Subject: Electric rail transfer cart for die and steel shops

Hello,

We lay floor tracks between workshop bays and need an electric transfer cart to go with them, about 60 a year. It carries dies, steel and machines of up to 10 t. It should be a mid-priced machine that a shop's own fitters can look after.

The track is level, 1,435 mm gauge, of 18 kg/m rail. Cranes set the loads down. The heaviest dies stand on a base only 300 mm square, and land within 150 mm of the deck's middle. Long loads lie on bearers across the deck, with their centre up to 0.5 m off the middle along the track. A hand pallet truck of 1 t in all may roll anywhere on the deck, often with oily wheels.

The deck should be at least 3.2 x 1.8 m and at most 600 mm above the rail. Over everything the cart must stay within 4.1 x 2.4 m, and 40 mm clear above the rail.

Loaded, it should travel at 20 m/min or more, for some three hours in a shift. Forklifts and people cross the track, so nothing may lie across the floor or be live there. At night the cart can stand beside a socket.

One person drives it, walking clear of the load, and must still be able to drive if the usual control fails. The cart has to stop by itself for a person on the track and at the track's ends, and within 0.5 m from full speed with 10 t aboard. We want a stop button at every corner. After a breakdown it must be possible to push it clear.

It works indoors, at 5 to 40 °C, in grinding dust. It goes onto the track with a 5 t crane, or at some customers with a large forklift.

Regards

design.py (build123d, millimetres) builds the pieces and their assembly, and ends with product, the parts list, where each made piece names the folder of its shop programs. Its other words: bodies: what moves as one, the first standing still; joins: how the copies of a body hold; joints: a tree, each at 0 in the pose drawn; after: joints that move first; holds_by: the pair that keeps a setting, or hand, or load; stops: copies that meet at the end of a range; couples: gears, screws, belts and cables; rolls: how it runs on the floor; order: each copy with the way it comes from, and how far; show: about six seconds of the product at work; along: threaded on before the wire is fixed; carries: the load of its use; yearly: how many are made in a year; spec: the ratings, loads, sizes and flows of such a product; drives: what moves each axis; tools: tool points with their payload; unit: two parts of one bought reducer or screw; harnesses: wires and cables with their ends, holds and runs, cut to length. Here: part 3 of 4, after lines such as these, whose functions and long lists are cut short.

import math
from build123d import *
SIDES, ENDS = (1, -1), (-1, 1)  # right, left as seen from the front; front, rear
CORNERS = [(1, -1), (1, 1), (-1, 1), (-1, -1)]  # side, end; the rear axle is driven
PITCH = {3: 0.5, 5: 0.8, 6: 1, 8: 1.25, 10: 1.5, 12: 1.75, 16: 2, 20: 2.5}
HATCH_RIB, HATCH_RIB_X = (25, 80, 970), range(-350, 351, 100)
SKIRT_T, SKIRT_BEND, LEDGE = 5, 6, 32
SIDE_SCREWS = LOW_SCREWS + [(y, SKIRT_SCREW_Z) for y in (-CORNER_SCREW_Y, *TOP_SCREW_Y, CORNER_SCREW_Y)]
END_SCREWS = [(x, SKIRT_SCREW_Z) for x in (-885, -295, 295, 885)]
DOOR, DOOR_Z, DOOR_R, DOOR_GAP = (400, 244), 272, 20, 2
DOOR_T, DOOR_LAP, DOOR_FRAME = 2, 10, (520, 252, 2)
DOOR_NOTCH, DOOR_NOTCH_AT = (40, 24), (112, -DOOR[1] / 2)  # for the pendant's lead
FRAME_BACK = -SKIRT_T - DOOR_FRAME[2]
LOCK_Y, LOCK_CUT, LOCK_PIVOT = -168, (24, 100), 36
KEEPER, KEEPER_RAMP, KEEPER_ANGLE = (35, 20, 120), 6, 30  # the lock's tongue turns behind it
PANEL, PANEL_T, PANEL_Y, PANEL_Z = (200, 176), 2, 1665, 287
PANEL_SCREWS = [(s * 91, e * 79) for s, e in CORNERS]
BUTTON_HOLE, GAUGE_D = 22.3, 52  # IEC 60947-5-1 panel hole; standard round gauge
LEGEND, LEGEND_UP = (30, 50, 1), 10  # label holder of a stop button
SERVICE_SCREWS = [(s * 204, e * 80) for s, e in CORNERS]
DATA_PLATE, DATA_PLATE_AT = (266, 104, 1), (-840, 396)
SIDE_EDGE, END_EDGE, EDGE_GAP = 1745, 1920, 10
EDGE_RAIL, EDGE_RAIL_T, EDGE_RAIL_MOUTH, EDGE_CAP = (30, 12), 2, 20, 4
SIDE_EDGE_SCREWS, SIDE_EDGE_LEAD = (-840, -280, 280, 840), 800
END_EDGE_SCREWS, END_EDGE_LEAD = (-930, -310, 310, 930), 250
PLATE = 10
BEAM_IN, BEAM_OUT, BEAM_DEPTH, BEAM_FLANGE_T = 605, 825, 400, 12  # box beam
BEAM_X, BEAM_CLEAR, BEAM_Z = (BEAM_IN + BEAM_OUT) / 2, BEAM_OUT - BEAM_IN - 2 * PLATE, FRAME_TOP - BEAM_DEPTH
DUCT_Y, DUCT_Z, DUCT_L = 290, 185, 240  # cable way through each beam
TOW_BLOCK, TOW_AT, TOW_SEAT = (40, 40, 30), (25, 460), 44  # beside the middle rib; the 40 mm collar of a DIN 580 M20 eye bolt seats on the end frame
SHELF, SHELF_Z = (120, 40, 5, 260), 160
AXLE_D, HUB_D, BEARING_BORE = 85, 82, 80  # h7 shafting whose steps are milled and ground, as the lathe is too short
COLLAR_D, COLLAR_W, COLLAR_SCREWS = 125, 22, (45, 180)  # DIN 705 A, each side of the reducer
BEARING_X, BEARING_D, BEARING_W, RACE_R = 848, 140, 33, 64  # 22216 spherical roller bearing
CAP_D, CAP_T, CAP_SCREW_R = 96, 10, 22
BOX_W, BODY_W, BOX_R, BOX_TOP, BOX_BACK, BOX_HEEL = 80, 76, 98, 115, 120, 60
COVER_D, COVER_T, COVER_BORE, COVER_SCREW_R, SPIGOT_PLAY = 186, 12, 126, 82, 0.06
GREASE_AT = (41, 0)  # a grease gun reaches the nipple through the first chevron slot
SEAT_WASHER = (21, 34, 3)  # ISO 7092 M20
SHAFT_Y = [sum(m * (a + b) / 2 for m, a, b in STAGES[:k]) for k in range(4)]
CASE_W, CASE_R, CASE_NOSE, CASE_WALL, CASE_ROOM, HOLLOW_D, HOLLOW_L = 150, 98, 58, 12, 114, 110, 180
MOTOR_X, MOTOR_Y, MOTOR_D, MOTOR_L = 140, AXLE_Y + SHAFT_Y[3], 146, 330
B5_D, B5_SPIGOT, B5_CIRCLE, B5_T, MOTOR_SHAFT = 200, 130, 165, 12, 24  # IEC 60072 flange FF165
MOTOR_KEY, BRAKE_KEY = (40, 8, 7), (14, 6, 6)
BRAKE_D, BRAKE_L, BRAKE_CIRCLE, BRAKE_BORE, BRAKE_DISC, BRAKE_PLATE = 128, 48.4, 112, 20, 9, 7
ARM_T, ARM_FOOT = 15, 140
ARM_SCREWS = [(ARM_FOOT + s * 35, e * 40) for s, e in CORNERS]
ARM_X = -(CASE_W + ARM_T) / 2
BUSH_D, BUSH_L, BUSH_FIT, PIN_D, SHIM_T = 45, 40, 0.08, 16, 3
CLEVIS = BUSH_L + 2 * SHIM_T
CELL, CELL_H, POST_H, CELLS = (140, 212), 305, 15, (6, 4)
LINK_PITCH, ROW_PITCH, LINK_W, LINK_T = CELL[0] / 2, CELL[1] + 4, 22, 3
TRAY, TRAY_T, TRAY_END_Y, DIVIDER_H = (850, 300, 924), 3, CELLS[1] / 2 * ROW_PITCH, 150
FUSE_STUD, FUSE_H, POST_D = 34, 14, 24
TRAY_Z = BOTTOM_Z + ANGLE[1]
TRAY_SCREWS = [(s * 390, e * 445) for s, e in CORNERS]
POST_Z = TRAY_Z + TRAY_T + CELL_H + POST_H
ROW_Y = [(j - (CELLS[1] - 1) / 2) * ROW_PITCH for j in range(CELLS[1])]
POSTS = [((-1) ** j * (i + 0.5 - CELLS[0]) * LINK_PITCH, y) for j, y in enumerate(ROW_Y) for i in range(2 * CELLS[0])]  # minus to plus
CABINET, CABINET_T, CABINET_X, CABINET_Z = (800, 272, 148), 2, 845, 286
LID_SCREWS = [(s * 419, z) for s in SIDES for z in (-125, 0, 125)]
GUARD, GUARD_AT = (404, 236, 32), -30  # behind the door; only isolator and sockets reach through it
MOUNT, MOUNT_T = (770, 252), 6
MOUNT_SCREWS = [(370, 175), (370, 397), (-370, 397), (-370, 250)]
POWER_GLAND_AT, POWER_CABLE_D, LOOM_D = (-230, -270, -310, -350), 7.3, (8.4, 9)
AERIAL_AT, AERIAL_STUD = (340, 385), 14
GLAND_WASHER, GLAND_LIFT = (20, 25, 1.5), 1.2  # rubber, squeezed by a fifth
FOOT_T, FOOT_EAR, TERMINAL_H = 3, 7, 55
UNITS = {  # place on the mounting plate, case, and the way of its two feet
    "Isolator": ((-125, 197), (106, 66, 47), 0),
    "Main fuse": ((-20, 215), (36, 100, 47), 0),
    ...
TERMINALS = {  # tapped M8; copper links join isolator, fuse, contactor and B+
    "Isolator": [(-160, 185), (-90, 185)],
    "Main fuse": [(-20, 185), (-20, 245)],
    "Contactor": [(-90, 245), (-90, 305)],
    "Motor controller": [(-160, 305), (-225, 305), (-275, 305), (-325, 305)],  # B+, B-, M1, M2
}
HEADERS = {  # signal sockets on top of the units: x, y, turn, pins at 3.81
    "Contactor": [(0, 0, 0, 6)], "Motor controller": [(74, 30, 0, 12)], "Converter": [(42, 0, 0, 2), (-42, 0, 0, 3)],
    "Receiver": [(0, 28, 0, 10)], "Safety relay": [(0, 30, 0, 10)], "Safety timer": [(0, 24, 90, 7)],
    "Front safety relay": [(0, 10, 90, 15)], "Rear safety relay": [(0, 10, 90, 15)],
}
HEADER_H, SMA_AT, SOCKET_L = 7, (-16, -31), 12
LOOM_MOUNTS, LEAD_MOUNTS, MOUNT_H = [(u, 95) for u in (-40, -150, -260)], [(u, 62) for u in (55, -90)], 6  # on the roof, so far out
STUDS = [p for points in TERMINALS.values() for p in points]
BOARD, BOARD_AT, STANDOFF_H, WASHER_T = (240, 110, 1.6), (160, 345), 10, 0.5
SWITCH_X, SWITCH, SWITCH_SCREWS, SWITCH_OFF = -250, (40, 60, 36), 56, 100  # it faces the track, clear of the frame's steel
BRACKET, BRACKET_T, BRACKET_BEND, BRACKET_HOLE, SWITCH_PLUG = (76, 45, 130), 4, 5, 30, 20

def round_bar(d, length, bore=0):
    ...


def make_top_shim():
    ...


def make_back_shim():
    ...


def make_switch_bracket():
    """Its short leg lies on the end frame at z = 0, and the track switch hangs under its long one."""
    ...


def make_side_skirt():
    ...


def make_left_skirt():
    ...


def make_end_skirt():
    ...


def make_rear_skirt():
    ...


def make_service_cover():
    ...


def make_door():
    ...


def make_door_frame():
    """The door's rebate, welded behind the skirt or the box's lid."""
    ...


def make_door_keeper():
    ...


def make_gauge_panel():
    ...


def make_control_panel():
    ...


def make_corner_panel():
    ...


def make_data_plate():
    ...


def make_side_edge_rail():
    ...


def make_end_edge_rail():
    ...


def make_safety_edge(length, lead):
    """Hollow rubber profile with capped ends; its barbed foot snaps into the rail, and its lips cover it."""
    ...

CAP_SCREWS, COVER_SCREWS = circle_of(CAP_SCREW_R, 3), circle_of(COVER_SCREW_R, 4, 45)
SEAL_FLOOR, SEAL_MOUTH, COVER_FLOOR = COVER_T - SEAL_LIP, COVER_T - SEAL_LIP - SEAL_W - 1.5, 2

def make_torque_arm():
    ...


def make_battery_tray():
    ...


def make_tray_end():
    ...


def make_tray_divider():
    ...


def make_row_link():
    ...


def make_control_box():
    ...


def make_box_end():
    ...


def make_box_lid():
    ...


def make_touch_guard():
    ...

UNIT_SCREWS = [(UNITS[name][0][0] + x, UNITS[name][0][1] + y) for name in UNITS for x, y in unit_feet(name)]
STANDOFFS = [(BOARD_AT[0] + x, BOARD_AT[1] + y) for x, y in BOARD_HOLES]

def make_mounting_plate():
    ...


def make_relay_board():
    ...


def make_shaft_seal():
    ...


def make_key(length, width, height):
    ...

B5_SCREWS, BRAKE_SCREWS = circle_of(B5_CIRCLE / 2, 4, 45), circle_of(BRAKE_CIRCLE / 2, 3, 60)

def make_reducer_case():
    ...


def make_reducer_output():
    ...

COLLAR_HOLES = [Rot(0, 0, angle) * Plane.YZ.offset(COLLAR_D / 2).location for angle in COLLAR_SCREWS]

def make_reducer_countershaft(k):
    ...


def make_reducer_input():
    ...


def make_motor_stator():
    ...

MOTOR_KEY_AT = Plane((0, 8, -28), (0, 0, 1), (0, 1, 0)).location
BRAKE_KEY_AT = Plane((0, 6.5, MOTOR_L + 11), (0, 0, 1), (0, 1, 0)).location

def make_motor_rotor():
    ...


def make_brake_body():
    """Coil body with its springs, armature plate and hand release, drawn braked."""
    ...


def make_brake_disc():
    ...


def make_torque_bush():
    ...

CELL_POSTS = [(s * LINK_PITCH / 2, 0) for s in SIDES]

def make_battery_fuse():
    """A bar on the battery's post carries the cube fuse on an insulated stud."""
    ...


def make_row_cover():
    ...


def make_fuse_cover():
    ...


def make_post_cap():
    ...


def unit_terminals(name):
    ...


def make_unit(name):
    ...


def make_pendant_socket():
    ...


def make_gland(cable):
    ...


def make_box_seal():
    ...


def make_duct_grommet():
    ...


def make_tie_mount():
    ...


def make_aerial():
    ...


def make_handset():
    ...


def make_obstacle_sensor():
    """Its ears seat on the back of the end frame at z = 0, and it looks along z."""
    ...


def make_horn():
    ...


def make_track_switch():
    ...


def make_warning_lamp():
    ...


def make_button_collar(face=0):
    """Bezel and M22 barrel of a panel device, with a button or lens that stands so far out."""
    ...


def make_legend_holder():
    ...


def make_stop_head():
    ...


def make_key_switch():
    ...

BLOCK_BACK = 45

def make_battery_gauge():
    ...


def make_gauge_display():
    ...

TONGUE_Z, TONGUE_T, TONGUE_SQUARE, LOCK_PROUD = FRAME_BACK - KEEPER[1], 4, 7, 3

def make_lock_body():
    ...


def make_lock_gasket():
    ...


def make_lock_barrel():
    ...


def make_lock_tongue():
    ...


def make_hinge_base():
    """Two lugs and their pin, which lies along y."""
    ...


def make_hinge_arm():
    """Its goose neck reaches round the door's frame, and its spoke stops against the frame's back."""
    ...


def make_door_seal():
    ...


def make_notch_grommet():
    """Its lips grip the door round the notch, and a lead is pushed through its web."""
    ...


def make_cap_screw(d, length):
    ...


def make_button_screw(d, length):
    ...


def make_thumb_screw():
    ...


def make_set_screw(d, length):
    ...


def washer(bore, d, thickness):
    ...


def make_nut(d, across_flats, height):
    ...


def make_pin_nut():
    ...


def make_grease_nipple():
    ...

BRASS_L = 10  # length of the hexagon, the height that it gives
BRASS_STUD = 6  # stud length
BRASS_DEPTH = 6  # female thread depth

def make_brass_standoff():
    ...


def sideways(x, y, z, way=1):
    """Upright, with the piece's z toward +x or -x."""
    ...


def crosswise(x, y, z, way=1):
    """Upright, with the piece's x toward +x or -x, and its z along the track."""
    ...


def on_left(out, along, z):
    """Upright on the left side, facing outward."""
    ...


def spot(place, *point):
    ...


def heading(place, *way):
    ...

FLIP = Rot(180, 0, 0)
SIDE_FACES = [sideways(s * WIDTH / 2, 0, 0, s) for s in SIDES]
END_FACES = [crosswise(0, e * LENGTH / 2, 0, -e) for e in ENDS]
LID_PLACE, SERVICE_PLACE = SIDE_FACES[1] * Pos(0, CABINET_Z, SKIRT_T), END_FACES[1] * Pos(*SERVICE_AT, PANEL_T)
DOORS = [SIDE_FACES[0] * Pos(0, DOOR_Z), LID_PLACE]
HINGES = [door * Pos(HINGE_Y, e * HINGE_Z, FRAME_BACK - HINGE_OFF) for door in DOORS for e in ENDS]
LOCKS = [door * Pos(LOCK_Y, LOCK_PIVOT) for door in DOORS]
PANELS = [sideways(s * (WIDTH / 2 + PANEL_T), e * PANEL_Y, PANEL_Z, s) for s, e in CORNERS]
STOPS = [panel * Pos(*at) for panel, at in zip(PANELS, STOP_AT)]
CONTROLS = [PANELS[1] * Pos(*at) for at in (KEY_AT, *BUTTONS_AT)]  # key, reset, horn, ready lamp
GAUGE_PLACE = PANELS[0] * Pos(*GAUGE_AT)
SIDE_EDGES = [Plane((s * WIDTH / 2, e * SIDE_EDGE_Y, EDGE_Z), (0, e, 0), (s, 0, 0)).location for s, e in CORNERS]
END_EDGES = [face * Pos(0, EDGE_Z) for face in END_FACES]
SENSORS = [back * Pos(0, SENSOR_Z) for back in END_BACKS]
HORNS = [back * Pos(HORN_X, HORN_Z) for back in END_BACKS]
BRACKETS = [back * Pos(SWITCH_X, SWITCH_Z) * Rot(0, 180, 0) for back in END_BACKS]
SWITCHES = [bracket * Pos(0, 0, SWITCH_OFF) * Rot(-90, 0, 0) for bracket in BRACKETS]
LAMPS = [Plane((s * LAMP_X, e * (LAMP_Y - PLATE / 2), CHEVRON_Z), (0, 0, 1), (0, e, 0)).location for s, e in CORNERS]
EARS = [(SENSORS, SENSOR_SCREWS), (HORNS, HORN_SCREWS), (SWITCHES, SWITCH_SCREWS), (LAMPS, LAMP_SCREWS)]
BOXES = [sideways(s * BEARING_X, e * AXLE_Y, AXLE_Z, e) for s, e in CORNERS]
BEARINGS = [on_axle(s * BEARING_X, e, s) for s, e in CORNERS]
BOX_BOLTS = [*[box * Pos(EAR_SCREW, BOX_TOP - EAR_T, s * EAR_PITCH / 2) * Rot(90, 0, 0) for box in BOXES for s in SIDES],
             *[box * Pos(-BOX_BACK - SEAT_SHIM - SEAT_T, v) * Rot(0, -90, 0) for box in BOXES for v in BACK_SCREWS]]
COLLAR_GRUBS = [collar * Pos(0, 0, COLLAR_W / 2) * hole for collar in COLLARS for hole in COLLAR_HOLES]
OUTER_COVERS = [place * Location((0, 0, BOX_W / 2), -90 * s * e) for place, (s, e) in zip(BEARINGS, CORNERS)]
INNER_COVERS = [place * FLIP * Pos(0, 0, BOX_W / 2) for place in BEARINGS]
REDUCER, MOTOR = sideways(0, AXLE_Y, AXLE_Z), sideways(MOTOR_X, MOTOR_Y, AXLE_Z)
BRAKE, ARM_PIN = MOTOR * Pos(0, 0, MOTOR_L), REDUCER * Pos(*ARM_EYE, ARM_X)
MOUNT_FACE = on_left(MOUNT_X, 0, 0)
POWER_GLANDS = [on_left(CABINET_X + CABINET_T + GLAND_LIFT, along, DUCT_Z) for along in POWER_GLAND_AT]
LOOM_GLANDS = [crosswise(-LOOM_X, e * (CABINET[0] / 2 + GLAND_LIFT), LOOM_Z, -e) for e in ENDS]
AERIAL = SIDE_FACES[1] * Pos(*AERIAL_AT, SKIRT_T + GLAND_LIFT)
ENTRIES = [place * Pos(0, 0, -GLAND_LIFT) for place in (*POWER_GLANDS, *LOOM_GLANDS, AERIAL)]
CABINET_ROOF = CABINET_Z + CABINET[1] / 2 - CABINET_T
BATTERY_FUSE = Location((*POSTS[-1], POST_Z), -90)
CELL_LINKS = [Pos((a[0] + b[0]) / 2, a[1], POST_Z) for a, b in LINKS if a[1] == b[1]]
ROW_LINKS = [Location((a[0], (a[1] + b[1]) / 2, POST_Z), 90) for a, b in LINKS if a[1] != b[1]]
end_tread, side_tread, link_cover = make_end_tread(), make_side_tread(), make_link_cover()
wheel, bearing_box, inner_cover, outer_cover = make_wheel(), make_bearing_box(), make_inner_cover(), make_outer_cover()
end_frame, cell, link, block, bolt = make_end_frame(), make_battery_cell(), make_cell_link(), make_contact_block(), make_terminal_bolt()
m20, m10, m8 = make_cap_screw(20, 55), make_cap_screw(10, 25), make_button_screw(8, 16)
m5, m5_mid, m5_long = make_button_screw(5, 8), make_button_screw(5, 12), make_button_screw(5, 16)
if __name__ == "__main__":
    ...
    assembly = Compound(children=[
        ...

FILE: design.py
        *[place * Pos(x, y, BEARING_W / 2 + CAP_T) * m10 for place in BEARINGS for x, y in CAP_SCREWS],  # Cap screw with thread lock
        *[place * bearing_box for place in BOXES],  # Bearing box
        *[place * inner_cover for place in INNER_COVERS],  # Inner cover
        *[place * outer_cover for place in OUTER_COVERS],  # Outer cover
        *[place * Pos(0, 0, SEAL_FLOOR) * FLIP * make_shaft_seal() for place in INNER_COVERS],  # Shaft seal
        *[place * Pos(*GREASE_AT, COVER_T) * make_grease_nipple() for place in OUTER_COVERS],  # Grease nipple
        *[place * Pos(x, y, COVER_T) * m10 for place in INNER_COVERS + OUTER_COVERS for x, y in COVER_SCREWS],  # Cover screw
        *[place * Plane((0, BOX_TOP, 0), (1, 0, 0), (0, 1, 0)).location * make_top_shim() for place in BOXES],  # Top shim
        *[place * Plane((-BOX_BACK, 0, 0), (0, 1, 0), (-1, 0, 0)).location * make_back_shim() for place in BOXES],  # Back shim
        *[place * washer(*SEAT_WASHER) for place in BOX_BOLTS],  # Box washer
        *[place * Pos(0, 0, SEAT_WASHER[2]) * m20 for place in BOX_BOLTS],  # Box screw

        REDUCER * make_reducer_case(),  # Reducer case-1
        REDUCER * make_reducer_output(),  # Reducer output-1
        REDUCER * Pos(SHAFT_Y[1], 0) * make_reducer_countershaft(1),  # Reducer slow shaft-1
        REDUCER * Pos(SHAFT_Y[2], 0) * make_reducer_countershaft(2),  # Reducer fast shaft-1
        REDUCER * Pos(SHAFT_Y[3], 0) * make_reducer_input(),  # Reducer input-1
        MOTOR * make_motor_stator(),  # Motor stator-1
        MOTOR * make_motor_rotor(),  # Motor rotor-1
        MOTOR * MOTOR_KEY_AT * make_key(*MOTOR_KEY),  # Input key-1
        MOTOR * BRAKE_KEY_AT * make_key(*BRAKE_KEY),  # Disc key-1
        *[MOTOR * Pos(x, y, B5_T) * m10 for x, y in B5_SCREWS],  # Flange screw
        BRAKE * make_brake_body(),  # Brake body-1
        BRAKE * make_brake_disc(),  # Brake disc-1
        *[BRAKE * Pos(x, y, BRAKE_L) * make_cap_screw(6, 60) for x, y in BRAKE_SCREWS],  # Brake screw
        REDUCER * Pos(0, 0, ARM_X) * make_torque_arm(),  # Torque arm-1
        *[REDUCER * Pos(x, y, ARM_X - ARM_T / 2) * FLIP * make_cap_screw(12, 30) for x, y in ARM_SCREWS],  # Arm screw
        ARM_PIN * make_torque_bush(),  # Torque bush-1
        *[place * Pos(0, 0, BUSH_L / 2) * washer(17, 30, SHIM_T) for place in (ARM_PIN, ARM_PIN * FLIP)],  # Torque shim
        *[place * Pos(0, 0, CLEVIS / 2 + PLATE) * washer(17, 30, SHIM_T) for place in (ARM_PIN, ARM_PIN * FLIP)],  # Torque shim
        ARM_PIN * FLIP * Pos(0, 0, CLEVIS / 2 + PLATE + SHIM_T) * make_cap_screw(PIN_D, 100),  # Torque bolt-1
        ARM_PIN * Pos(0, 0, CLEVIS / 2 + PLATE + SHIM_T) * make_pin_nut(),  # Torque nut-1

        Pos(0, 0, TRAY_Z) * make_battery_tray(),  # Battery tray-1
        *[crosswise(0, e * TRAY_END_Y, TRAY_Z) * make_tray_end() for e in ENDS],  # Tray end
        *[crosswise(0, y + ROW_PITCH / 2, TRAY_Z) * make_tray_divider() for y in ROW_Y[:-1]],  # Tray divider
        *[Pos(x, y, TRAY_Z + TRAY_T) * make_cap_screw(8, 12) for x, y in TRAY_SCREWS],  # Tray screw
        *[Pos((a[0] + b[0]) / 2, a[1], TRAY_Z + TRAY_T) * Rot(0, 0, 180 * (a < b)) * cell for a, b in zip(POSTS[::2], POSTS[1::2])],  # Battery cell
        *[place * link for place in CELL_LINKS],  # Cell link
        *[place * make_row_link() for place in ROW_LINKS],  # Row link
        *[Pos(*post, POST_Z + LINK_T * (post != POSTS[0])) * bolt for post in POSTS],  # Post bolt
        BATTERY_FUSE * make_battery_fuse(),  # Battery fuse-1
        BATTERY_FUSE * Pos(FUSE_STUD, 0, FUSE_H) * make_nut(8, 13, 6.8),  # Fuse nut-1
        *[place * link_cover for place in CELL_LINKS],  # Link cover
        *[place * make_row_cover() for place in ROW_LINKS],  # Row cover
        BATTERY_FUSE * Pos(FUSE_STUD / 2, 0) * make_fuse_cover(),  # Fuse cover-1
        Location((*POSTS[0], POST_Z), -90) * make_post_cap(),  # Post cap-1

        on_left(CABINET_X, 0, CABINET_Z) * make_control_box(),  # Control box-1
        *[crosswise(-CABINET_X, e * (CABINET[0] - CABINET_T) / 2, CABINET_Z, -1) * make_box_end() for e in ENDS],  # Box end
        on_left(CABINET_X + CABINET[2], 0, CABINET_Z) * make_box_seal(),  # Box seal-1
        sideways(DUCT_L / 2 - BEAM_X, DUCT_Y, DUCT_Z) * make_duct_grommet(),  # Duct grommet-1
        MOUNT_FACE * Pos(0, 0, -MOUNT_T) * make_mounting_plate(),  # Mounting plate-1
        *[MOUNT_FACE * Pos(*at) * m8 for at in MOUNT_SCREWS],  # Mounting screw
        MOUNT_FACE * Pos(*UNITS["Main fuse"][0]) * make_unit("Main fuse"),  # Main fuse-1
        MOUNT_FACE * Pos(*UNITS["Isolator"][0]) * make_unit("Isolator"),  # Isolator-1
        MOUNT_FACE * Pos(*UNITS["Contactor"][0]) * make_unit("Contactor"),  # Contactor-1
        MOUNT_FACE * Pos(*UNITS["Motor controller"][0]) * make_unit("Motor controller"),  # Motor controller-1
        MOUNT_FACE * Pos(*UNITS["Converter"][0]) * make_unit("Converter"),  # Converter-1
        MOUNT_FACE * Pos(*UNITS["Control fuse"][0]) * make_unit("Control fuse"),  # Control fuse-1
        MOUNT_FACE * Pos(*UNITS["Receiver"][0]) * make_unit("Receiver"),  # Receiver-1
        MOUNT_FACE * Pos(*UNITS["Safety relay"][0]) * make_unit("Safety relay"),  # Safety relay-1
        MOUNT_FACE * Pos(*UNITS["Front safety relay"][0]) * make_unit("Front safety relay"),  # Front safety relay-1
        MOUNT_FACE * Pos(*UNITS["Rear safety relay"][0]) * make_unit("Rear safety relay"),  # Rear safety relay-1
        MOUNT_FACE * Pos(*UNITS["Safety timer"][0]) * make_unit("Safety timer"),  # Safety timer-1
        MOUNT_FACE * Pos(*UNITS["Precharge resistor"][0]) * make_unit("Precharge resistor"),  # Precharge resistor-1
        MOUNT_FACE * Pos(*UNITS["Charging socket"][0]) * make_unit("Charging socket"),  # Charging socket-1
        MOUNT_FACE * Pos(*UNITS["Pendant socket"][0]) * make_pendant_socket(),  # Pendant socket-1
        *[MOUNT_FACE * Pos(*at, FOOT_T) * m5 for at in UNIT_SCREWS],  # Unit screw with thread lock
        *[MOUNT_FACE * Pos((a[0] + b[0]) / 2, a[1], TERMINAL_H) * link for a, b in zip(STUDS[1:6:2], STUDS[2:7:2])],  # Busbar
        *[MOUNT_FACE * Pos(*at, TERMINAL_H + LINK_T * (at in STUDS[1:7])) * bolt for at in STUDS],  # Terminal bolt
        *[MOUNT_FACE * Pos(*at) * washer(3.2, 7, WASHER_T) for at in STANDOFFS],  # Standoff washer
        *[MOUNT_FACE * Pos(*at, WASHER_T) * make_brass_standoff() for at in STANDOFFS],  # Standoff
        MOUNT_FACE * Pos(*BOARD_AT, WASHER_T + STANDOFF_H) * make_relay_board(),  # Relay board-1
        *[MOUNT_FACE * Pos(*at, WASHER_T + STANDOFF_H + BOARD[2]) * make_button_screw(3, 6) for at in STANDOFFS],  # Board screw
        *[place * make_gland(POWER_CABLE_D) for place in POWER_GLANDS],  # Power gland
        LOOM_GLANDS[0] * make_gland(LOOM_D[0]),  # Front loom gland-1
        LOOM_GLANDS[1] * make_gland(LOOM_D[1]),  # Rear loom gland-1
        *[Pos(*spot(MOUNT_FACE, along, CABINET_ROOF, out)) * make_tie_mount() for along, out in LOOM_MOUNTS + LEAD_MOUNTS],  # Tie mount
        AERIAL * make_aerial(),  # Aerial-1
        *[place * FLIP * Pos(0, 0, CABINET_T) * make_nut(20, 26, 6) for place in ENTRIES[:-1]],  # Gland nut
        ENTRIES[-1] * FLIP * Pos(0, 0, SKIRT_T) * make_nut(20, 26, 6),  # Gland nut-7
        *[place * washer(*GLAND_WASHER) for place in ENTRIES],  # Gland seal
        *[place * make_obstacle_sensor() for place in SENSORS],  # Obstacle sensor
        *[place * make_horn() for place in HORNS],  # Horn
        *[place * make_switch_bracket() for place in BRACKETS],  # Switch bracket
        *[place * Pos(s * SWITCH_SCREWS / 2, BRACKET_HOLE, BRACKET_T) * m5_mid for place in BRACKETS for s in SIDES],  # Bracket screw
        *[place * make_track_switch() for place in SWITCHES],  # Track switch
        *[place * make_warning_lamp() for place in LAMPS],  # Warning lamp
        *[place * Pos(s * apart / 2, 0, -FOOT_T) * FLIP * m5 for places, apart in EARS for place in places for s in SIDES],  # Ear screw
        Pos(BEAM_OUT + SHELF[0] / 2, 0, SHELF_Z + SHELF[2]) * make_handset(),  # Handset-1

        SIDE_FACES[0] * make_side_skirt(),  # Side skirt-1
        SIDE_FACES[1] * make_left_skirt(),  # Left skirt-1
        END_FACES[0] * make_end_skirt(),  # End skirt-1
        END_FACES[1] * make_rear_skirt(),  # Rear skirt-1
        SERVICE_PLACE * make_service_cover(),  # Service cover-1
        *[SERVICE_PLACE * Pos(*at) * make_thumb_screw() for at in SERVICE_SCREWS],  # Thumb screw
        LID_PLACE * make_box_lid(),  # Box lid-1
        LID_PLACE * Pos(GUARD_AT, 0, FRAME_BACK - GUARD[2]) * make_touch_guard(),  # Touch guard-1
        *[LID_PLACE * Pos(*at) * m5_mid for at in LID_SCREWS],  # Lid screw
        *[face * Pos(*at) * m8 for face in SIDE_FACES for at in SIDE_SCREWS],  # Skirt screw
        *[face * Pos(*at) * m8 for face in END_FACES for at in END_SCREWS],  # Skirt screw
        *[face * Pos(*TOW_AT, -SKIRT_T) * make_set_screw(20, 25) for face in END_FACES],  # Towing plug
        SIDE_FACES[0] * Pos(*DATA_PLATE_AT) * make_data_plate(),  # Data plate-1
        *[door * make_door() for door in DOORS],  # Door
        *[door * Pos(0, 0, FRAME_BACK) * make_door_frame() for door in DOORS],  # Door frame
        *[door * Pos(0, 0, -SKIRT_T) * make_door_seal() for door in DOORS],  # Door seal
        *[door * Pos(*DOOR_NOTCH_AT) * make_notch_grommet() for door in DOORS],  # Notch grommet
        *[door * Pos(DOOR_LAP - (DOOR[0] + KEEPER[0]) / 2, 0, FRAME_BACK - KEEPER[1] / 2) * Rot(90, 0, 0) * make_door_keeper() for door in DOORS],  # Door keeper
        *[place * make_hinge_base() for place in HINGES],  # Hinge base
        *[place * make_hinge_arm() for place in HINGES],  # Hinge arm
        *[door * Pos(LOCK_Y, 0) * make_lock_body() for door in DOORS],  # Lock body
        *[door * Pos(LOCK_Y, 0) * make_lock_gasket() for door in DOORS],  # Lock gasket
        *[place * make_lock_barrel() for place in LOCKS],  # Lock barrel
        *[place * make_lock_tongue() for place in LOCKS],  # Lock tongue
        *[place * Pos(0, 0, TONGUE_Z - TONGUE_T) * FLIP * m5_mid for place in LOCKS],  # Tongue screw
        PANELS[0] * make_gauge_panel(),  # Gauge panel-1
        PANELS[1] * make_control_panel(),  # Control panel-1
        *[place * make_corner_panel() for place in PANELS[2:]],  # Corner panel
        *[place * Pos(*at) * m5 for place in PANELS for at in PANEL_SCREWS],  # Panel screw
        *[place * make_legend_holder() for place in STOPS],  # Legend holder
        *[place * Pos(0, 0, LEGEND[2]) * make_button_collar() for place in STOPS],  # Emergency stop collar
        *[place * Pos(0, 0, LEGEND[2]) * make_stop_head() for place in STOPS],  # Emergency stop button
        CONTROLS[0] * make_key_switch(),  # Key switch-1
        *[place * make_button_collar(2) for place in CONTROLS[1:3]],  # Push button
        CONTROLS[3] * make_button_collar(4),  # Ready lamp-1
        *[place * block for place in STOPS],  # Stop contact
        CONTROLS[0] * block,  # Key contact-1
        *[place * block for place in CONTROLS[1:3]],  # Button contact
        CONTROLS[3] * block,  # Lamp block-1
        GAUGE_PLACE * make_battery_gauge(),  # Battery gauge-1
        GAUGE_PLACE * Pos(0, 0, 4) * make_gauge_display(),  # Gauge display-1
        GAUGE_PLACE * Pos(0, 0, -PANEL_T - 4) * round_bar(GAUGE_D + 8, 8, GAUGE_D),  # Gauge nut-1
        *[place * make_side_edge_rail() for place in SIDE_EDGES],  # Side edge rail
        *[place * make_end_edge_rail() for place in END_EDGES],  # End edge rail

        *[place * Pos(x, 0, EDGE_RAIL_T) * m5_long for place in SIDE_EDGES for x in SIDE_EDGE_SCREWS],  # Rail screw
        *[place * Pos(x, 0, EDGE_RAIL_T) * m5_long for place in END_EDGES for x in END_EDGE_SCREWS],  # Rail screw
        *[place * make_safety_edge(SIDE_EDGE, SIDE_EDGE_LEAD) for place in SIDE_EDGES],  # Side safety edge
        *[place * make_safety_edge(END_EDGE, END_EDGE_LEAD) for place in END_EDGES],  # End safety edge
    ])


# ---- Pieces

YELLOW, STEEL = "#f2b40c paint", "mild steel S235"


def made(names, finish=YELLOW, material=STEEL):
    return {name: {"folder": name.lower().replace(" ", "_"), "material": material, "finish": finish} for name in names.split(", ")}


def bought(what, material, finish, grams, threads=()):
    return {"bought": what, "material": material, "finish": finish, "grams": grams, **({"threads": list(threads)} if threads else {})}


def threads(d, z0, z1, at=((0, 0),), male=False, pitch=None):
    return [{"male": male, "d": d, "pitch": pitch or PITCH[d], "from": [x, y, z0], "to": [x, y, z1]} for x, y in at]


def boxed(name, what, finish, grams, material="PA6-GF30 V0"):
    return {name: bought(what, material, finish, grams, threads(8, TERMINAL_H, TERMINAL_H - 20, unit_terminals(name)))}


BEARING_NAME = "spherical roller bearing 22216, 80 x 140 x 33, C 243 kN, C0 270 kN"
REDUCER_NAME = "shaft-mounted helical reducer 57:1, three stages, hardened teeth, 1500 N m, bore 85 F7, IEC 90 B5 input"
MOTOR_NAME = "DC traction motor 48 V 1500 W, 1500 rpm, 9.5 N m, IP65, with suppression capacitors"
BRAKE_NAME = "spring-applied brake 16 N m, 24 V 30 W, bore 20, with hand release"
STOP_NAME = "emergency stop button 22 mm, 40 mm head, twist release, 2 NC 10 A with forced opening"
KEY_NAME, BUTTON_NAME = "panel key switch 22 mm, 2 positions, maintained, 1 NO 10 A", "industrial push button 22 mm, momentary, 1 NO 10 A"
END_RELAY_NAME = "safety relay 24 V 2 W, two OSSD inputs, automatic reset, 3 NO and 1 NC 6 A"
LAMP_NAME = "signal lamp 22 mm, LED, 24 V 0.5 W, green"
BARREL, FIXING_RING = threads(22, 0, -14, male=True, pitch=1.5), threads(22, -PANEL_T, -16, pitch=1.5)
GAUGE_NAME = "charge gauge 52 mm, 24 V 0.5 W"
HINGE_NAME, LOCK_NAME = "concealed weld-on goose-neck hinge, 110 degrees", "snap-in flush cabinet lock 116 x 30, quarter turn by key, with detent"

PIECES = {
    **made("Beam web, Top flange, Bottom flange, End flange, Beam stiffener, Seat stiffener, Top pad, Back pad, Cable duct, Fork tube, Bulkhead"),
    **made("Cross beam, Deck rib, End frame, Hatch ledge, Cradle angle, Outrigger, Corner outrigger, Pocket floor, Pocket cheek, Seat gusset"),
    **made("Top rail, Corner rail, Bottom rail, Side tie bar, End tie bar, Inner tie bar, Torque lug, Box boss, Handset shelf"),
    **made("Cross tie bar, Shelf end, Tray guide, Tray key, Towing block"),
    **made("Deck plate, End tread, Side tread, Hatch plate, Hatch tread"),
    **made("Side skirt, End skirt, Door, Door frame, Door keeper, Gauge panel, Control panel, Corner panel"),
    **made("Left skirt, Rear skirt, Service cover, Box lid, Touch guard"),
    **made("Switch bracket", "stainless steel", "stainless steel 304"),
    **made("Seat bracket, Hatch rib", material="structural steel S355"),
    **made("Driven axle, Idle axle, Seal sleeve", "ground steel", "alloy steel 42CrMo4"),
    **made("Wheel", "blackened steel", "alloy steel 42CrMo4"),
    **made("Bearing box", "black paint", "cast steel"),
    **made("Inner cover, Outer cover, Torque arm, Battery tray, Tray end, Tray divider", "black paint"),
    **made("Locating ring, Axle cap, Top shim, Back shim", "blackened steel"),
    **made("Mounting plate", "zinc steel"),
    **made("Control box, Box end", "light grey paint", "steel DC01"),
    **made("Cell link, Row link", "tinned copper", "copper"),
    "Busbar": {"folder": "cell_link", "material": "copper", "finish": "tinned copper"},
    **made("Side edge rail, End edge rail", "aluminium", "aluminium 6063-T6"),
    **made("Data plate", "aluminium", "aluminium 5052-H32"),
    **made("Relay board", "green", "FR4"),
    "Bearing inner ring": bought(BEARING_NAME, "bearing steel 100Cr6", "ground steel", 1250),
    "Bearing outer ring": bought(BEARING_NAME, "bearing steel 100Cr6", "ground steel", 800),
    "Shaft seal": bought("rotary shaft seal 90 x 110 x 12, type A, nbr", "rubber NBR", "black rubber", 80),
    "Grease nipple": bought("grease nipple M10x1, DIN 71412 A, straight", "zinc steel", "zinc steel", 6, threads(10, -5.5, 0, male=True, pitch=1)),
    "Axle key": bought("parallel key DIN6885 A 22 x 14 x 90, steel C45", "steel C45", "bright steel", 206),
    "Axle collar": bought("shaft collar DIN 705 A 85, 125 x 22", STEEL, "blackened steel", 1100,
                          [{"male": False, "d": 12, "pitch": PITCH[12], "from": spot(Pos(0, 0, COLLAR_W / 2) * hole, 0, 0, 0),
                            "to": spot(Pos(0, 0, COLLAR_W / 2) * hole, 0, 0, (AXLE_D - COLLAR_D) / 2)} for hole in COLLAR_HOLES]),
    "Box washer": bought("plain washer 21 x 34 x 3, small series, 300 HV", "steel C45", "zinc steel", 13),
    "Thumb screw": bought("knurled thumb screw DIN 653 M5 x 10", STEEL, "zinc steel", 11, threads(5, 0, -10, male=True)),
    "Input key": bought("parallel key DIN6885 A 8 x 7 x 40, steel C45", "steel C45", "bright steel", 17),
    "Disc key": bought("parallel key DIN6885 A 6 x 6 x 14, steel C45", "steel C45", "bright steel", 4),
    "Reducer case": bought(REDUCER_NAME, "cast iron", "#2a62a8 paint", 38000, threads(12, -CASE_W / 2, 17 - CASE_W / 2, ARM_SCREWS)
                           + threads(10, MOTOR_X, MOTOR_X - 16, [(SHAFT_Y[3] + x, y) for x, y in B5_SCREWS])),
    "Reducer output": bought(REDUCER_NAME, "case-hardening steel 16MnCr5", "ground steel", 10000),
    "Reducer slow shaft": bought(REDUCER_NAME, "case-hardening steel 16MnCr5", "ground steel", 4400),
    "Reducer fast shaft": bought(REDUCER_NAME, "case-hardening steel 16MnCr5", "ground steel", 1500),
    "Reducer input": bought(REDUCER_NAME, "case-hardening steel 16MnCr5", "ground steel", 1100),
    "Motor stator": bought(MOTOR_NAME, STEEL, "#56625a paint", 22000, threads(6, MOTOR_L, MOTOR_L - 15, BRAKE_SCREWS)),
    "Motor rotor": bought(MOTOR_NAME, "steel C45", "steel", 11500),
    "Brake body": bought(BRAKE_NAME, STEEL, "zinc steel", 2600),
    "Brake disc": bought(BRAKE_NAME, STEEL, "black", 255),
    "Torque bush": bought("rubber-metal bush 16 x 45 x 40, steel sleeves", STEEL, "black rubber", 190),
    "Battery cell": bought("sealed lead-acid traction cell 2 V 180 Ah", "PP", "light grey plastic", 15000, threads(8, CELL_H + POST_H, CELL_H - 5, CELL_POSTS)),
    "Battery fuse": bought("battery terminal fuse 60 A 58 V DC, on its stud holder", "copper", "black plastic", 70,
                           threads(8, FUSE_H, FUSE_H + 12, [(FUSE_STUD, 0)], male=True)),
    "Link cover": bought("snap-on insulating cover for a 70 mm cell link", "TPE", "black plastic", 9),
    "Row cover": bought("snap-on insulating cover for a 216 mm cell link", "TPE", "black plastic", 25),
    "Fuse cover": bought("insulating cover for a battery terminal's stud holder", "TPE", "red plastic", 11),
    "Post cap": bought("insulating cap for a 24 mm post", "TPE", "blue plastic", 3),
    **boxed("Main fuse", "bolt-down fuse 50 A 80 V DC, slow, in its holder", "black plastic", 220),
    **boxed("Isolator", "main isolator switch 48 V 150 A, lockable", "red plastic", 380),
    **boxed("Contactor", "DC contactor 48 V 125 A, coil 24 V 8 W, with NC mirror contact and NO auxiliary contact", "black plastic", 450),
    **boxed("Precharge resistor", "aluminium-housed resistor 100 ohm, rated for 50 W, with leads", "aluminium", 35, "aluminium 6063-T6"),
    **boxed("Motor controller", "four-quadrant DC motor controller 48 V, 50 A lasting, 100 A peak, with enable and two slow-down inputs",
            "dark grey paint", 1700, "aluminium A380"),
    **boxed("Converter", "DC-DC converter 48 V to 24 V 150 W", "aluminium", 400, "aluminium 6063-T6"),
    **boxed("Control fuse", "fuse 10 x 38, 6 A, in its holder", "white plastic", 60),
    **boxed("Receiver", "radio remote receiver 24 V 3 W, relay and speed outputs, two stop contacts, SMA socket for an outside aerial", "orange plastic", 220),
    **boxed("Safety relay", "safety relay 24 V 2 W, two channels with cross-fault detection, monitored reset, 2 NO 6 A", "yellow plastic", 260),
    **boxed("Front safety relay", END_RELAY_NAME, "yellow plastic", 240),
    **boxed("Rear safety relay", END_RELAY_NAME, "yellow plastic", 240),
    **boxed("Safety timer", "safety timer relay 24 V 2 W, on-delay 2 s, two channels, starts on a closed feedback loop, 1 NO 6 A", "yellow plastic", 150),
    **boxed("Charging socket", "charging socket SB50, 50 A, in a surface housing with an NC contact that the plug opens", "grey plastic", 230),
    **boxed("Pendant socket", "pendant socket GX20, 12 pins, in an angled surface housing", "grey plastic", 170),
    "Standoff": bought("male-female hexagon standoff M3 x 10 + 6, 5.5 across flats, brass", "brass C360", "brass", 2.2,
                       threads(3, -0.75, -BRASS_STUD, male=True) + threads(3, BRASS_L, BRASS_L - BRASS_DEPTH)),
    **{name: bought("cable gland M20 x 1.5, cable 7 to 13 mm, nylon, IP68", "PA6", "light grey plastic", 13, threads(20, 0, -9, male=True, pitch=1.5))
       for name in ("Power gland", "Front loom gland", "Rear loom gland")},
    "Gland nut": bought("lock nut M20 x 1.5, nylon", "PA6", "light grey plastic", 2, threads(20, 0, 6, pitch=1.5)),
    "Gland seal": bought("flat sealing washer 20 x 25 x 1.5", "rubber NBR", "black rubber", 0.3),
    "Box seal": bought("closed-cell EPDM sponge edge seal for 2 mm sheet, crown 7 x 11, 25 kPa at 25 %, 2.15 m", "foam", "black rubber", 150),
    "Duct grommet": bought("grommet strip for 8 mm wall, 0.48 m", "rubber EPDM", "black rubber", 32),
    "Tie mount": bought("self-adhesive cable tie mount 28 x 28", "PA6", "white plastic", 2),
    "Aerial": bought("low-profile aerial 433 MHz, M20 stud with SMA socket", "ABS", "black plastic", 60, threads(20, 0, -AERIAL_STUD, male=True, pitch=1.5)),
    "Obstacle sensor": bought("safety radar sensor, 150 degrees, stop field on two OSSD, warning field to 3 m, 24 V 3 W, IP65", "PC", "#b9b9bd plastic", 600),
    "Horn": bought("travel warning horn with LED flasher 24 V 8 W", "ABS", "black plastic", 450),
    "Track switch": bought("bistable magnetic track-end switch, 2 contacts, 24 V 1 A", "PBT-GF30", "black plastic", 130),
    "Warning lamp": bought("LED flashing lamp 24 V 3 W, amber", "PC", "#7a3a08 plastic", 160),
    "Handset": bought("radio remote handset with stop button and its own cells", "ABS", "orange plastic", 300),
    "Hinge base": bought(HINGE_NAME, STEEL, YELLOW, 35),
    "Hinge arm": bought(HINGE_NAME, STEEL, YELLOW, 260),
    "Door seal": bought("self-adhesive soft EPDM foam strip 5 x 4, 8 kPa at 25 %, 1.2 m", "foam", "black rubber", 3),
    "Notch grommet": bought("open membrane grommet for a 24 mm notch in 2 mm sheet", "rubber EPDM", "black rubber", 2),
    "Lock body": bought(LOCK_NAME, "PA6", "chrome", 33),
    "Lock gasket": bought("self-adhesive EPDM foam gasket 116 x 30 x 1.5 for a cabinet lock", "foam", "black rubber", 0.3),
    "Lock barrel": bought(LOCK_NAME, "zinc", "chrome", 32, threads(5, TONGUE_Z - TONGUE_T + 0.3, TONGUE_Z + 10)),
    "Lock tongue": bought("lock tongue 44 mm with ramps, 7 mm square", STEEL, "zinc steel", 26),
    "Legend holder": bought("legend holder 30 x 50 for a 22 mm panel device", "PA6", "black plastic", 1.5),
    "Emergency stop collar": bought(STOP_NAME, "zinc", "chrome", 40, BARREL),
    "Emergency stop button": bought(STOP_NAME, "PA6", "red plastic", 14),
    "Stop contact": bought(STOP_NAME, "PA6", "grey plastic", 21, FIXING_RING),
    "Key switch": bought(KEY_NAME, "zinc", "chrome", 36, BARREL),
    "Key contact": bought(KEY_NAME, "PA6", "grey plastic", 21, FIXING_RING),
    "Push button": bought(BUTTON_NAME, "PA6", "black plastic", 15, BARREL),
    "Button contact": bought(BUTTON_NAME, "PA6", "grey plastic", 21, FIXING_RING),
    "Ready lamp": bought(LAMP_NAME, "PC", "dark green plastic", 15, BARREL),
    "Lamp block": bought(LAMP_NAME, "PA6", "grey plastic", 20, FIXING_RING),
    "Battery gauge": bought(GAUGE_NAME, "ABS", "black plastic", 70, threads(GAUGE_D, 0, -BLOCK_BACK, male=True, pitch=1.5)),
    "Gauge display": bought(GAUGE_NAME, "PC", "#5a78d8 plastic", 2),
    "Gauge nut": bought("ring nut M52 x 1.5", "PA6", "black plastic", 7, threads(GAUGE_D, -4, 4, pitch=1.5)),
    "Side safety edge": bought("safety contact edge 38 x 60 x 1745, two NC contact chains, 24 V", "rubber EPDM", "black rubber", 1900),
    "End safety edge": bought("safety contact edge 38 x 60 x 1920, two NC contact chains, 24 V", "rubber EPDM", "black rubber", 2100),
    **{name: {"bought": size} for size, names in {
        "ISO4762 M20x55": ["Box screw"], "ISO4762 M16x100": ["Torque bolt"], "ISO7040 M16": ["Torque nut"], "ISO7089 M16": ["Torque shim"],
        "ISO4762 M10x25": ["Cover screw", "Cap screw with thread lock", "Flange screw"], "ISO4762 M12x30": ["Arm screw"],
        "ISO4762 M8x12": ["Tray screw"], "ISO4762 M6x60": ["Brake screw"], "ISO10642 M8x20": ["Hatch screw"], "ISO4026 M8x8": ["Hatch plug"],
        "ISO4017 M8x16": ["Post bolt", "Terminal bolt"], "ISO4032 M8": ["Fuse nut"], "ISO7380 M8x16": ["Skirt screw", "Mounting screw"],
        "ISO7380 M5x16": ["Rail screw"], "ISO7380 M5x12": ["Tongue screw", "Lid screw", "Bracket screw"],
        "ISO7380 M5x8": ["Unit screw with thread lock", "Ear screw", "Panel screw"],
        "ISO7380 M3x6": ["Board screw"], "DIN137 M3": ["Standoff washer"], "ISO4026 M12x20": ["Collar screw"],
        "ISO4026 M20x25": ["Towing plug"],
    }.items() for name in names},
}
for bright in ("Skirt screw", "Panel screw", "Lid screw", "Hatch screw"):
    PIECES[bright]["finish"] = "zinc steel"


# ---- Joins and order of assembly
# The screws of running gear, drive, battery tray and lock tongues are set with medium thread lock.
# Each weldment is painted before anything is screwed or stuck to it.

UP, DOWN, RIGHT, LEFT, FORWARD, REARWARD = [0, 0, 1], [0, 0, -1], [1, 0, 0], [-1, 0, 0], [0, -1, 0], [0, 1, 0]
CONTROL_BLOCKS = ["Key contact-1", "Button contact-1", "Button contact-2", "Lamp block-1"]
LOOMS = ("Front loom", "Rear loom")
JOINS = []


def copies(name, *numbers):
    return [f"{name}-{k}" for k in numbers]


def batch(name, size, k=1, after=0):
    """The k-th set of so many copies."""
    return copies(name, *range(after + (k - 1) * size + 1, after + k * size + 1))


def put(what, way=None, travel=300, path=None, **joins):
    """A step of the order, with the joins that are made in it."""
    what = [what] if isinstance(what, str) else what
    JOINS.extend([copy, other, kind] for kind, others in joins.items() for other in others for copy in what)
    return {"put": what, **({"from": way, "travel": travel} if way else {"path": path} if path else {})}


def group(name, steps, way=None, travel=600):
    return [{"group": name, "steps": steps}, put("@" + name, way, travel)]


def beam_steps(k, s):
    inner, outer, bottom = f"Beam web-{2 * k - 1}", f"Beam web-{2 * k}", f"Bottom flange-{k}"
    return [
        put(inner), put(bottom, [s, 0, 0], weld=[inner]),
        put(batch("Beam stiffener", 6, k), [s, 0, 0], weld=[inner, bottom]),
        put(batch("End flange", 2, k) + batch("Seat stiffener", 4, k), [s, 0, 0], weld=[inner]),
        put(outer, [s, 0, 0], weld=[bottom, *batch("End flange", 2, k), *batch("Beam stiffener", 6, k), *batch("Seat stiffener", 4, k)]),
        put(f"Top flange-{k}", UP, weld=[inner, outer]),
        put(f"Cable duct-{k}", [s, 0, 0], weld=[inner, outer]),
    ]


def frame_steps():
    """The frame is MAG welded."""
    webs, inner = batch("Beam web", 4), copies("Beam web", 1, 3)
    steps = [*beam_steps(1, 1), put(batch("Fork tube", 2), LEFT, 500, weld=webs), *group("left beam", beam_steps(2, -1), LEFT),
             *[put(f"Bulkhead-{k}", path=[[0, -60 * e, 0], [0, 0, 500]], weld=inner) for k, e in enumerate(ENDS, 1)],
             put(batch("Cradle angle", 2), UP, 500, weld=batch("Bulkhead", 2)),
             *[put(batch("Tray guide", 2, k), UP, 500, weld=[f"Cradle angle-{k}"]) for k in (1, 2)],
             put("Tray key-1", UP, weld=["Bulkhead-2"]), put(batch("Hatch ledge", 2), UP, weld=batch("Bulkhead", 2))]
    for k, e in enumerate(ENDS, 1):
        walls = [f"Bulkhead-{k}", *batch("Cross beam", 2, k), f"End frame-{k}"]
        for bay in range(3):
            ribs = batch("Deck rib", 3, 3 * k - 2 + bay)
            steps += [put(ribs, UP, weld=[walls[bay]]), put(walls[bay + 1], [0, e, 0], 1000, weld=ribs + (webs if bay == 2 else inner))]
        steps.append(put(f"Towing block-{k}", UP, weld=[f"End frame-{k}", f"Deck rib-{9 * k - 1}"]))
    for c, (s, e) in enumerate(CORNERS, 1):
        web, out = "Beam web-2" if s > 0 else "Beam web-4", [s, 0, 0]
        steps += [put(f"Seat bracket-{c}", out, weld=[web]), put(f"Pocket floor-{c}", out, weld=[web, f"Seat bracket-{c}"]),
                  put(f"Pocket cheek-{2 * c - 1}", out, weld=[web, f"Pocket floor-{c}"]),
                  put(f"Pocket cheek-{2 * c}", out, weld=[web, f"Pocket floor-{c}"]),
                  put(f"Seat gusset-{c}", out, weld=[web, f"Pocket floor-{c}"]),
                  put(f"Corner outrigger-{c}", out, weld=[web]),
                  put(f"Corner rail-{c}", out, weld=[f"Corner outrigger-{c}", f"End frame-{ENDS.index(e) + 1}"])]
    for k, s in enumerate(SIDES, 1):
        outriggers = batch("Outrigger", 4, k)
        steps += [put(outriggers, [s, 0, 0], weld=[f"Beam web-{2 * k}"]), put(f"Top rail-{k}", [s, 0, 0], weld=outriggers),
                  put(f"Bottom rail-{k}", [s, 0, 0], weld=outriggers + batch("Corner outrigger", 2, k) + batch("End frame", 2))]
    for k, e in enumerate(ENDS, 1):
        steps.append(put(f"Side tie bar-{k}", [0, e, 0], 1400, weld=[*batch("Outrigger", 2, 2 + k), f"Corner outrigger-{5 - k}"]))
    under_deck = (webs + batch("Cross beam", 4) + batch("Deck rib", 18) + batch("End frame", 2) + batch("Hatch ledge", 2) + batch("Outrigger", 8)
                  + batch("Corner outrigger", 4) + batch("Top rail", 2) + batch("Corner rail", 4) + batch("Seat bracket", 4) + batch("Pocket cheek", 8))
    JOINS.extend(["Deck plate-1", other, "weld"] for other in under_deck)
    deck = [put("Deck plate-1"), *[put(tread, UP, weld=["Deck plate-1"]) for tread in batch("End tread", 4) + batch("Side tread", 2)]]
    steps += [
        put(batch("End tie bar", 2), DOWN, weld=webs),
        put(batch("Inner tie bar", 2), path=[[0, 120, 0], [0, 0, -400]], weld=batch("Cross beam", 2, 2)),
        put("Inner tie bar-3", path=[[0, -1000, 0], [0, 0, -300]], weld=batch("Bulkhead", 2)),
        put("Cross tie bar-1", DOWN, weld=batch("Inner tie bar", 2)),
        put(batch("Torque lug", 2), UP, weld=["End frame-2"]),
        put(batch("Box boss", 4), LEFT, weld=["Beam web-4"]), put("Handset shelf-1", RIGHT, weld=["Beam web-2"]),
        put(batch("Shelf end", 2), RIGHT, weld=["Handset shelf-1"]),
        *group("deck", deck, UP),  # laid on weld-through primer, plug welded, and seal welded all round
    ]
    for c, (s, _) in enumerate(CORNERS, 1):
        web = "Beam web-2" if s > 0 else "Beam web-4"
        steps += [put(f"Top pad-{c}", DOWN, weld=[web, *batch("Seat stiffener", 2, c), f"Seat gusset-{c}", f"Pocket cheek-{2 * c}"]),
                  put(f"Back pad-{c}", DOWN, weld=[web, f"Top pad-{c}"])]  # its seam runs on the web's inner side, clear of the washers
    return steps


def wheel_steps(c, axle):
    """One end of an axle: the heated wheel is shrunk on, then its bearing box follows."""
    out, back = ([way * CORNERS[c - 1][0], 0, 0] for way in (1, -1))
    rings = [[put(f"Locating ring-{k}", out)] if c <= 2 else [] for k in (2 * c - 1, 2 * c)]
    JOINS.append([f"Bearing inner ring-{c}", axle, "press"])
    return [
        put(f"Axle key-{c}", UP), put(f"Wheel-{c}", out, press=[axle]), put(f"Seal sleeve-{c}", out),
        *group(f"bearing box {c}", [put(f"Inner cover-{c}"), put(f"Shaft seal-{c}", out, press=[f"Inner cover-{c}"]),
                                    put(f"Bearing box-{c}", out), put(batch("Cover screw", 4, c), back, 60)], out, 300),
        *rings[0], put([f"Bearing inner ring-{c}", f"Bearing outer ring-{c}"], out), *rings[1],
        put(f"Axle cap-{c}", out), put(batch("Cap screw with thread lock", 3, c), out, 80),
        put(f"Outer cover-{c}", out), put(batch("Cover screw", 4, 4 + c), out, 60), put(f"Grease nipple-{c}", out, 60),
    ]


REDUCER_PARTS = ["Reducer case-1", "Reducer output-1", "Reducer slow shaft-1", "Reducer fast shaft-1", "Reducer input-1"]


def running_gear_steps():
    idle = [put("Idle axle-1"), *wheel_steps(1, "Idle axle-1"), *wheel_steps(4, "Idle axle-1")]
    driven = [
        put("Driven axle-1"), put("Axle key-5", UP), put(REDUCER_PARTS, RIGHT, 1100),
        *group("torque arm", [put("Torque arm-1"), put("Torque bush-1", RIGHT, press=["Torque arm-1"])], LEFT, 900),
        put(batch("Arm screw", 4), LEFT, 900), put("Axle collar-1", RIGHT, 900), put("Axle collar-2", LEFT, 900),
        *[put(f"Collar screw-{k}", heading(place, 0, 0, 1), 150) for k, place in enumerate(COLLAR_GRUBS, 1)],
        *group("brake motor", [put(["Motor stator-1", "Motor rotor-1"]), put(["Input key-1", "Disc key-1"], UP),
                               put(["Brake body-1", "Brake disc-1"], RIGHT), put(batch("Brake screw", 3), RIGHT)], RIGHT, 900),
        put(batch("Flange screw", 4), RIGHT, 900), *wheel_steps(2, "Driven axle-1"), *wheel_steps(3, "Driven axle-1"),
    ]
    return [
        *group("idle wheelset", idle, DOWN), *group("driven wheelset", driven, DOWN),
        *[put(batch("Top shim", 2, k), [s, 0, 0]) for k, s in enumerate(SIDES, 1)], put(batch("Back shim", 4), DOWN),
        put(batch("Box washer", 8), DOWN, 350), put(batch("Box screw", 8), DOWN, 350),
        *[put(batch(name, 2, 4 + c), path=[[0, -70 * e, 0], [300 * s, 0, 60]]) for c, (s, e) in enumerate(CORNERS, 1) for name in ("Box washer", "Box screw")],
        put(batch("Torque shim", 4), DOWN),
        put("Torque bolt-1", path=[[-120, 0, 0], [0, 0, -450]]), put("Torque nut-1", path=[[60, 0, 0], [0, 0, -450]]),
    ]


def control_box_steps():
    units, screws = [f"{name}-1" for name in UNITS], batch("Unit screw with thread lock", len(UNIT_SCREWS))
    plate = [put("Mounting plate-1"), put(units[:-1], LEFT), put(screws[:-2], LEFT),
             put(batch("Busbar", 3), LEFT), put(batch("Terminal bolt", len(STUDS)), LEFT),
             put(batch("Standoff washer", 6), LEFT), put(batch("Standoff", 6), LEFT), put("Relay board-1", LEFT), put(batch("Board screw", 6), LEFT),
             put(units[-1], LEFT), put(screws[-2:], LEFT)]  # the pendant socket comes last, as its hood reaches over the board
    box = [put("Control box-1"), put(batch("Box end", 2), LEFT, weld=["Control box-1"]), put(batch("Gland seal", 4), LEFT),
           put(batch("Power gland", 4), LEFT), put(batch("Gland nut", 4), RIGHT), put(batch("Tie mount", 5), LEFT, glue=["Control box-1"])]
    for k, e in enumerate(ENDS, 1):
        box += [put(f"Gland seal-{4 + k}", [0, e, 0]), put(f"{LOOMS[k - 1]} gland-1", [0, e, 0]),
                put(f"Gland nut-{4 + k}", path=[[0, -30 * e, 0], [-200, 0, 0]])]
    return [*group("control box", box, LEFT), *group("switchgear", plate, LEFT), put(batch("Mounting screw", 4), LEFT),
            put("Box seal-1", LEFT, glue=["Control box-1"]), put("Duct grommet-1", path=[[30, 0, 0], [0, 0, -300]], glue=["Cable duct-2"])]


def battery_steps():
    links, covers = batch("Cell link", 20) + batch("Row link", 3), batch("Link cover", 20) + batch("Row cover", 3)
    JOINS.extend([cover, link, "snap"] for cover, link in zip(covers, links))
    tray = [put("Battery tray-1"), put(batch("Tray end", 2) + batch("Tray divider", 3), UP, 400, weld=["Battery tray-1"]),
            put(batch("Battery cell", 24), UP, 400, rests=["Battery tray-1"]),
            put(links + ["Battery fuse-1"], UP), put([*batch("Post bolt", len(POSTS)), "Fuse nut-1"], UP), put(covers, UP)]
    return [*group("battery", tray, UP), put(batch("Tray screw", 4), UP, 500),
            put("Fuse cover-1", UP, snap=["Battery fuse-1"]), put("Post cap-1", UP, press=["Battery cell-1"])]


def sensor_steps():
    """They go in from below, the lamps from the side, and are screwed to the back of their plates."""
    steps = []
    for k, e in enumerate(ENDS, 1):
        for name, screws in (("Obstacle sensor", batch("Ear screw", 2, k)), ("Horn", batch("Ear screw", 2, 2 + k)), ("Switch bracket", batch("Bracket screw", 2, k))):
            aside = [[95, 0, 0]] if (name, e) == ("Obstacle sensor", 1) else []  # past the torque arm
            steps += [put(f"{name}-{k}", path=[[0, -e * 30, 0], *aside, [0, 0, -450]]), put(screws, path=[[0, -e * 70, 0], [e * 90, 0, 0], [0, 0, -450]])]
        steps += [put(f"Track switch-{k}", DOWN), put(batch("Ear screw", 2, 4 + k), DOWN)]
    for c, (s, e) in enumerate(CORNERS, 1):
        steps += [put(f"Warning lamp-{c}", [s, 0, 0]), put(batch("Ear screw", 2, 6 + c), path=[[0, -e * 30, 0], [s * 200, 0, 0]])]
    return steps


def door_steps(k, sheet, *guards):
    """A door is hung in its skirt or lid."""
    out, back = ([way * SIDES[k - 1], 0, 0] for way in (1, -1))
    frame, door = f"Door frame-{k}", f"Door-{k}"
    JOINS.append([f"Lock body-{k}", door, "snap"])
    JOINS.extend([half, plate, "weld"] for name, plate in (("base", frame), ("arm", door)) for half in batch("Hinge " + name, 2, k))
    return [put(sheet), put(frame, back, weld=[sheet]), put(f"Door keeper-{k}", back, weld=[frame]),
            put(door, out), put(batch("Hinge base", 2, k) + batch("Hinge arm", 2, k), back), *[put(guard, back, weld=[frame]) for guard in guards],
            {**put(f"Door seal-{k}", glue=[frame]), "in_place": "wound"},  # laid round from the roll with the door open
            put(f"Notch grommet-{k}", out, glue=[door]),  # slid up into the open door's notch
            put(f"Lock gasket-{k}", out, glue=[door]),
            put([f"Lock body-{k}", f"Lock barrel-{k}"], out),
            put(f"Lock tongue-{k}", path=[[4.5 * back[0], 0, 0], [0, 150 * back[0], 0]]), put(f"Tongue screw-{k}", back)]


def skin_steps():
    steps = []
    for k, (e, skirt) in enumerate(zip(ENDS, ("End skirt-1", "Rear skirt-1")), 1):
        out = [0, e, 0]
        steps += [put(skirt, out), put(batch("Skirt screw", 4, k, 18), out), put(f"Towing plug-{k}", out), put(f"End edge rail-{k}", out),
                  put(batch("Rail screw", 4, 4 + k), out), put(f"End safety edge-{k}", out, snap=[f"End edge rail-{k}"])]
    lid = [*door_steps(2, "Box lid-1", "Touch guard-1"), put("Gland seal-7", LEFT), put("Aerial-1", LEFT), put("Gland nut-7", RIGHT)]
    steps += [put("Service cover-1", REARWARD), put(batch("Thumb screw", 4), REARWARD),
              *group("right skirt", door_steps(1, "Side skirt-1"), RIGHT), put(batch("Skirt screw", 9, 1), RIGHT),
              put("Left skirt-1", LEFT), put(batch("Skirt screw", 9, 2), LEFT), *group("lid", lid, LEFT), put(batch("Lid screw", len(LID_SCREWS)), LEFT)]
    for c, ((s, e), panel) in enumerate(zip(CORNERS, ("Gauge panel-1", "Control panel-1", "Corner panel-1", "Corner panel-2")), 1):
        out = [s, 0, 0]
        fitted = [put(panel), put(f"Legend holder-{c}", out), put([f"Emergency stop collar-{c}", f"Emergency stop button-{c}"], out),
                  put(f"Stop contact-{c}", [-s, 0, 0])]
        if c == 1:
            fitted += [put(["Battery gauge-1", "Gauge display-1"], RIGHT), put("Gauge nut-1", LEFT)]
        if c == 2:
            fitted += [put(["Key switch-1", *batch("Push button", 2), "Ready lamp-1"], RIGHT), put(CONTROL_BLOCKS, LEFT)]
        steps += [*group(f"panel {c}", fitted, out), put(batch("Panel screw", 4, c), out), put(f"Side edge rail-{c}", out),
                  put(batch("Rail screw", 4, c), out), put(f"Side safety edge-{c}", out, snap=[f"Side edge rail-{c}"])]
    # The ribs are tacked to the hatch plate while they lie in their notches, so that all of them bear.
    hatch = [put("Hatch plate-1"), put("Hatch tread-1", UP, weld=["Hatch plate-1"]), put(batch("Hatch rib", len(HATCH_RIB_X)), DOWN, weld=["Hatch plate-1"])]
    return steps + [put("Data plate-1", RIGHT, glue=["Side skirt-1"]), *group("hatch", hatch, UP), put(batch("Hatch screw", 4) + batch("Hatch plug", 4), UP)]


ORDER = [*frame_steps(), *running_gear_steps(), *control_box_steps(), *sensor_steps(), *battery_steps(),
         put("Handset-1", path=[[0, 0, 60], [300, 0, 0]], rests=["Handset shelf-1"]), *skin_steps()]


def turning_with(*corners):
    return [copy for c in corners for copy in (f"Wheel-{c}", f"Axle key-{c}", f"Seal sleeve-{c}", f"Bearing inner ring-{c}", f"Axle cap-{c}",
                                               *batch("Cap screw with thread lock", 3, c))]


# ---- Wiring
# 48 V, not earthed: 24 cells, 60 A fuse on the plus post, isolator, main fuse 50 A, contactor, controller B+; 37 A running,
#   75 A for seconds. 100 ohm across the contactor charge the controller in 2 s, before the reset can close it.
# Charging: the socket lies ahead of the isolator. Its plug opens a contact in the safety relay's supply, so the cart cannot move.
# 24 V: converter, fed from behind the main fuse through the 6 A control fuse; board fuse 5 A, then the key; 3.8 A at most.
# DRIVE feeds contactor, brake and the controller's enable. The enable passes K6 and the contactor's NO auxiliary contact: it falls
#   before the main contact parts and returns after that has closed, so the controller never brakes without its battery.
# Stop loop, two channels: four stop buttons, four side edges, and the stop of the handset or the pendant. One output (SAFE) drops
#   DRIVE, the other (READY) K6. It is reset only with the contactor, K1 to K3 and K6 proved open.
# Each end, two channels: radar, end edge and track switch, on that end's safety relay. In travel DRIVE comes only through both
#   relays in series (SAFE, BOTH, DRIVE), and a second contact of each passes the command toward its end (GO_F, GO_R).
# Backing off: with one end tripped and the other clear (ONE_END), the safety timer starts once the buttons are let go and the
#   contactor and K1 to K3 are proved open (AT_REST). After 2 s, of which the stop takes 1.1, it joins AWAY to DRIVE. AWAY comes
#   through the clear end's third contact and K2 or K3, so that end still stops the cart. The timer drops when both ends are clear
#   or both tripped. The track switch stays open until it has passed its magnet again.
# Stopping 13.5 t on the brake alone, at 0.45 m/s2 after 0.15 s: 0.25 m from 25 m/min, in a stop field of 1 m. From 3 m the warning
#   field holds the cart to 3 m/min; an edge then trips in 8 mm and, with 0.15 s of delay, stops it in 10 more of its 28 mm of give.

COLOURS = {"+24V": "red", "VIN": "red", "GND": "blue", "ALARM": "orange", "BRAKE": "brown", "SAFE": "violet", "SPEED": "white"}
POWER_RED, POWER_BLACK, MOTOR_AMPS, CONTROL_AMPS = "16 mm2 flex red", "16 mm2 flex black", 37, 3.8
BRANCHES = {  # free lengths in the front and the rear loom; those to the panels let them be drawn off
    "sensor": (155, 155), "switch": (250, 205), "horn": (140, 140), "end edge": (290, 325), "brake": (None, 180),
    "left lamp": (175, 175), "right lamp": (205, 205), "left edge": (305, 305), "right edge": (255, 255),
    "left stop": (150, 150), "right stop": (175, 175), "gauge": (195, None),
    "key": (None, 190), "reset": (None, 175), "horn button": (None, 175), "ready": (None, 195),
}


def wire(net, start, end, amps=0.2):
    return [net, start, end, "0.5 mm2 flex " + COLOURS.get(net, "grey"), amps]


def in_box(along, up, out):
    """A point in the control box, so far out from the mounting plate."""
    return spot(MOUNT_FACE, along, up, out)


def stud(unit, k, angle):
    """Ring lug under a terminal bolt; 0 degrees is toward the front, and 90 up."""
    at = TERMINALS[unit][k]
    linked = at in STUDS[1:7]
    return {"on": f"Terminal bolt-{STUDS.index(at) + 1}" if linked else f"{unit}-1", "by": "ring M8",
            "at": in_box(*at, TERMINAL_H + LINK_T * linked), "out": heading(MOUNT_FACE * Rot(0, 0, angle), 1, 0, 0), "row": LEFT}


def on_unit(unit, by, x, y, above=0, out=LEFT, **more):
    (along, up), (_, _, height), _ = UNITS[unit]
    return {"on": f"{unit}-1", "by": by, "at": in_box(along + x, up + y, height + above), "out": out, **more}


def header(unit, k=0, row=FORWARD):
    x, y, _, pins = HEADERS[unit][k]
    return on_unit(unit, f"pluggable 3.81 {pins}", x, y, HEADER_H, row=row, keyed="coding pins")


def behind(copy, by, place, depth, x=0, **more):
    """A socket or terminal on the back of a device."""
    return {"on": copy, "by": by, "at": spot(place, x, 0, -depth), "out": heading(place, 0, 0, -1), "row": heading(place, 1, 0, 0), **more}


def on_board(reference):
    return {"board": "Relay board-1", "ref": reference, "keyed": "coding pins"}


def gland(copy, place):
    return {"by": copy, "at": spot(place, 0, 0, 9), "along": heading(place, 0, 0, 1)}
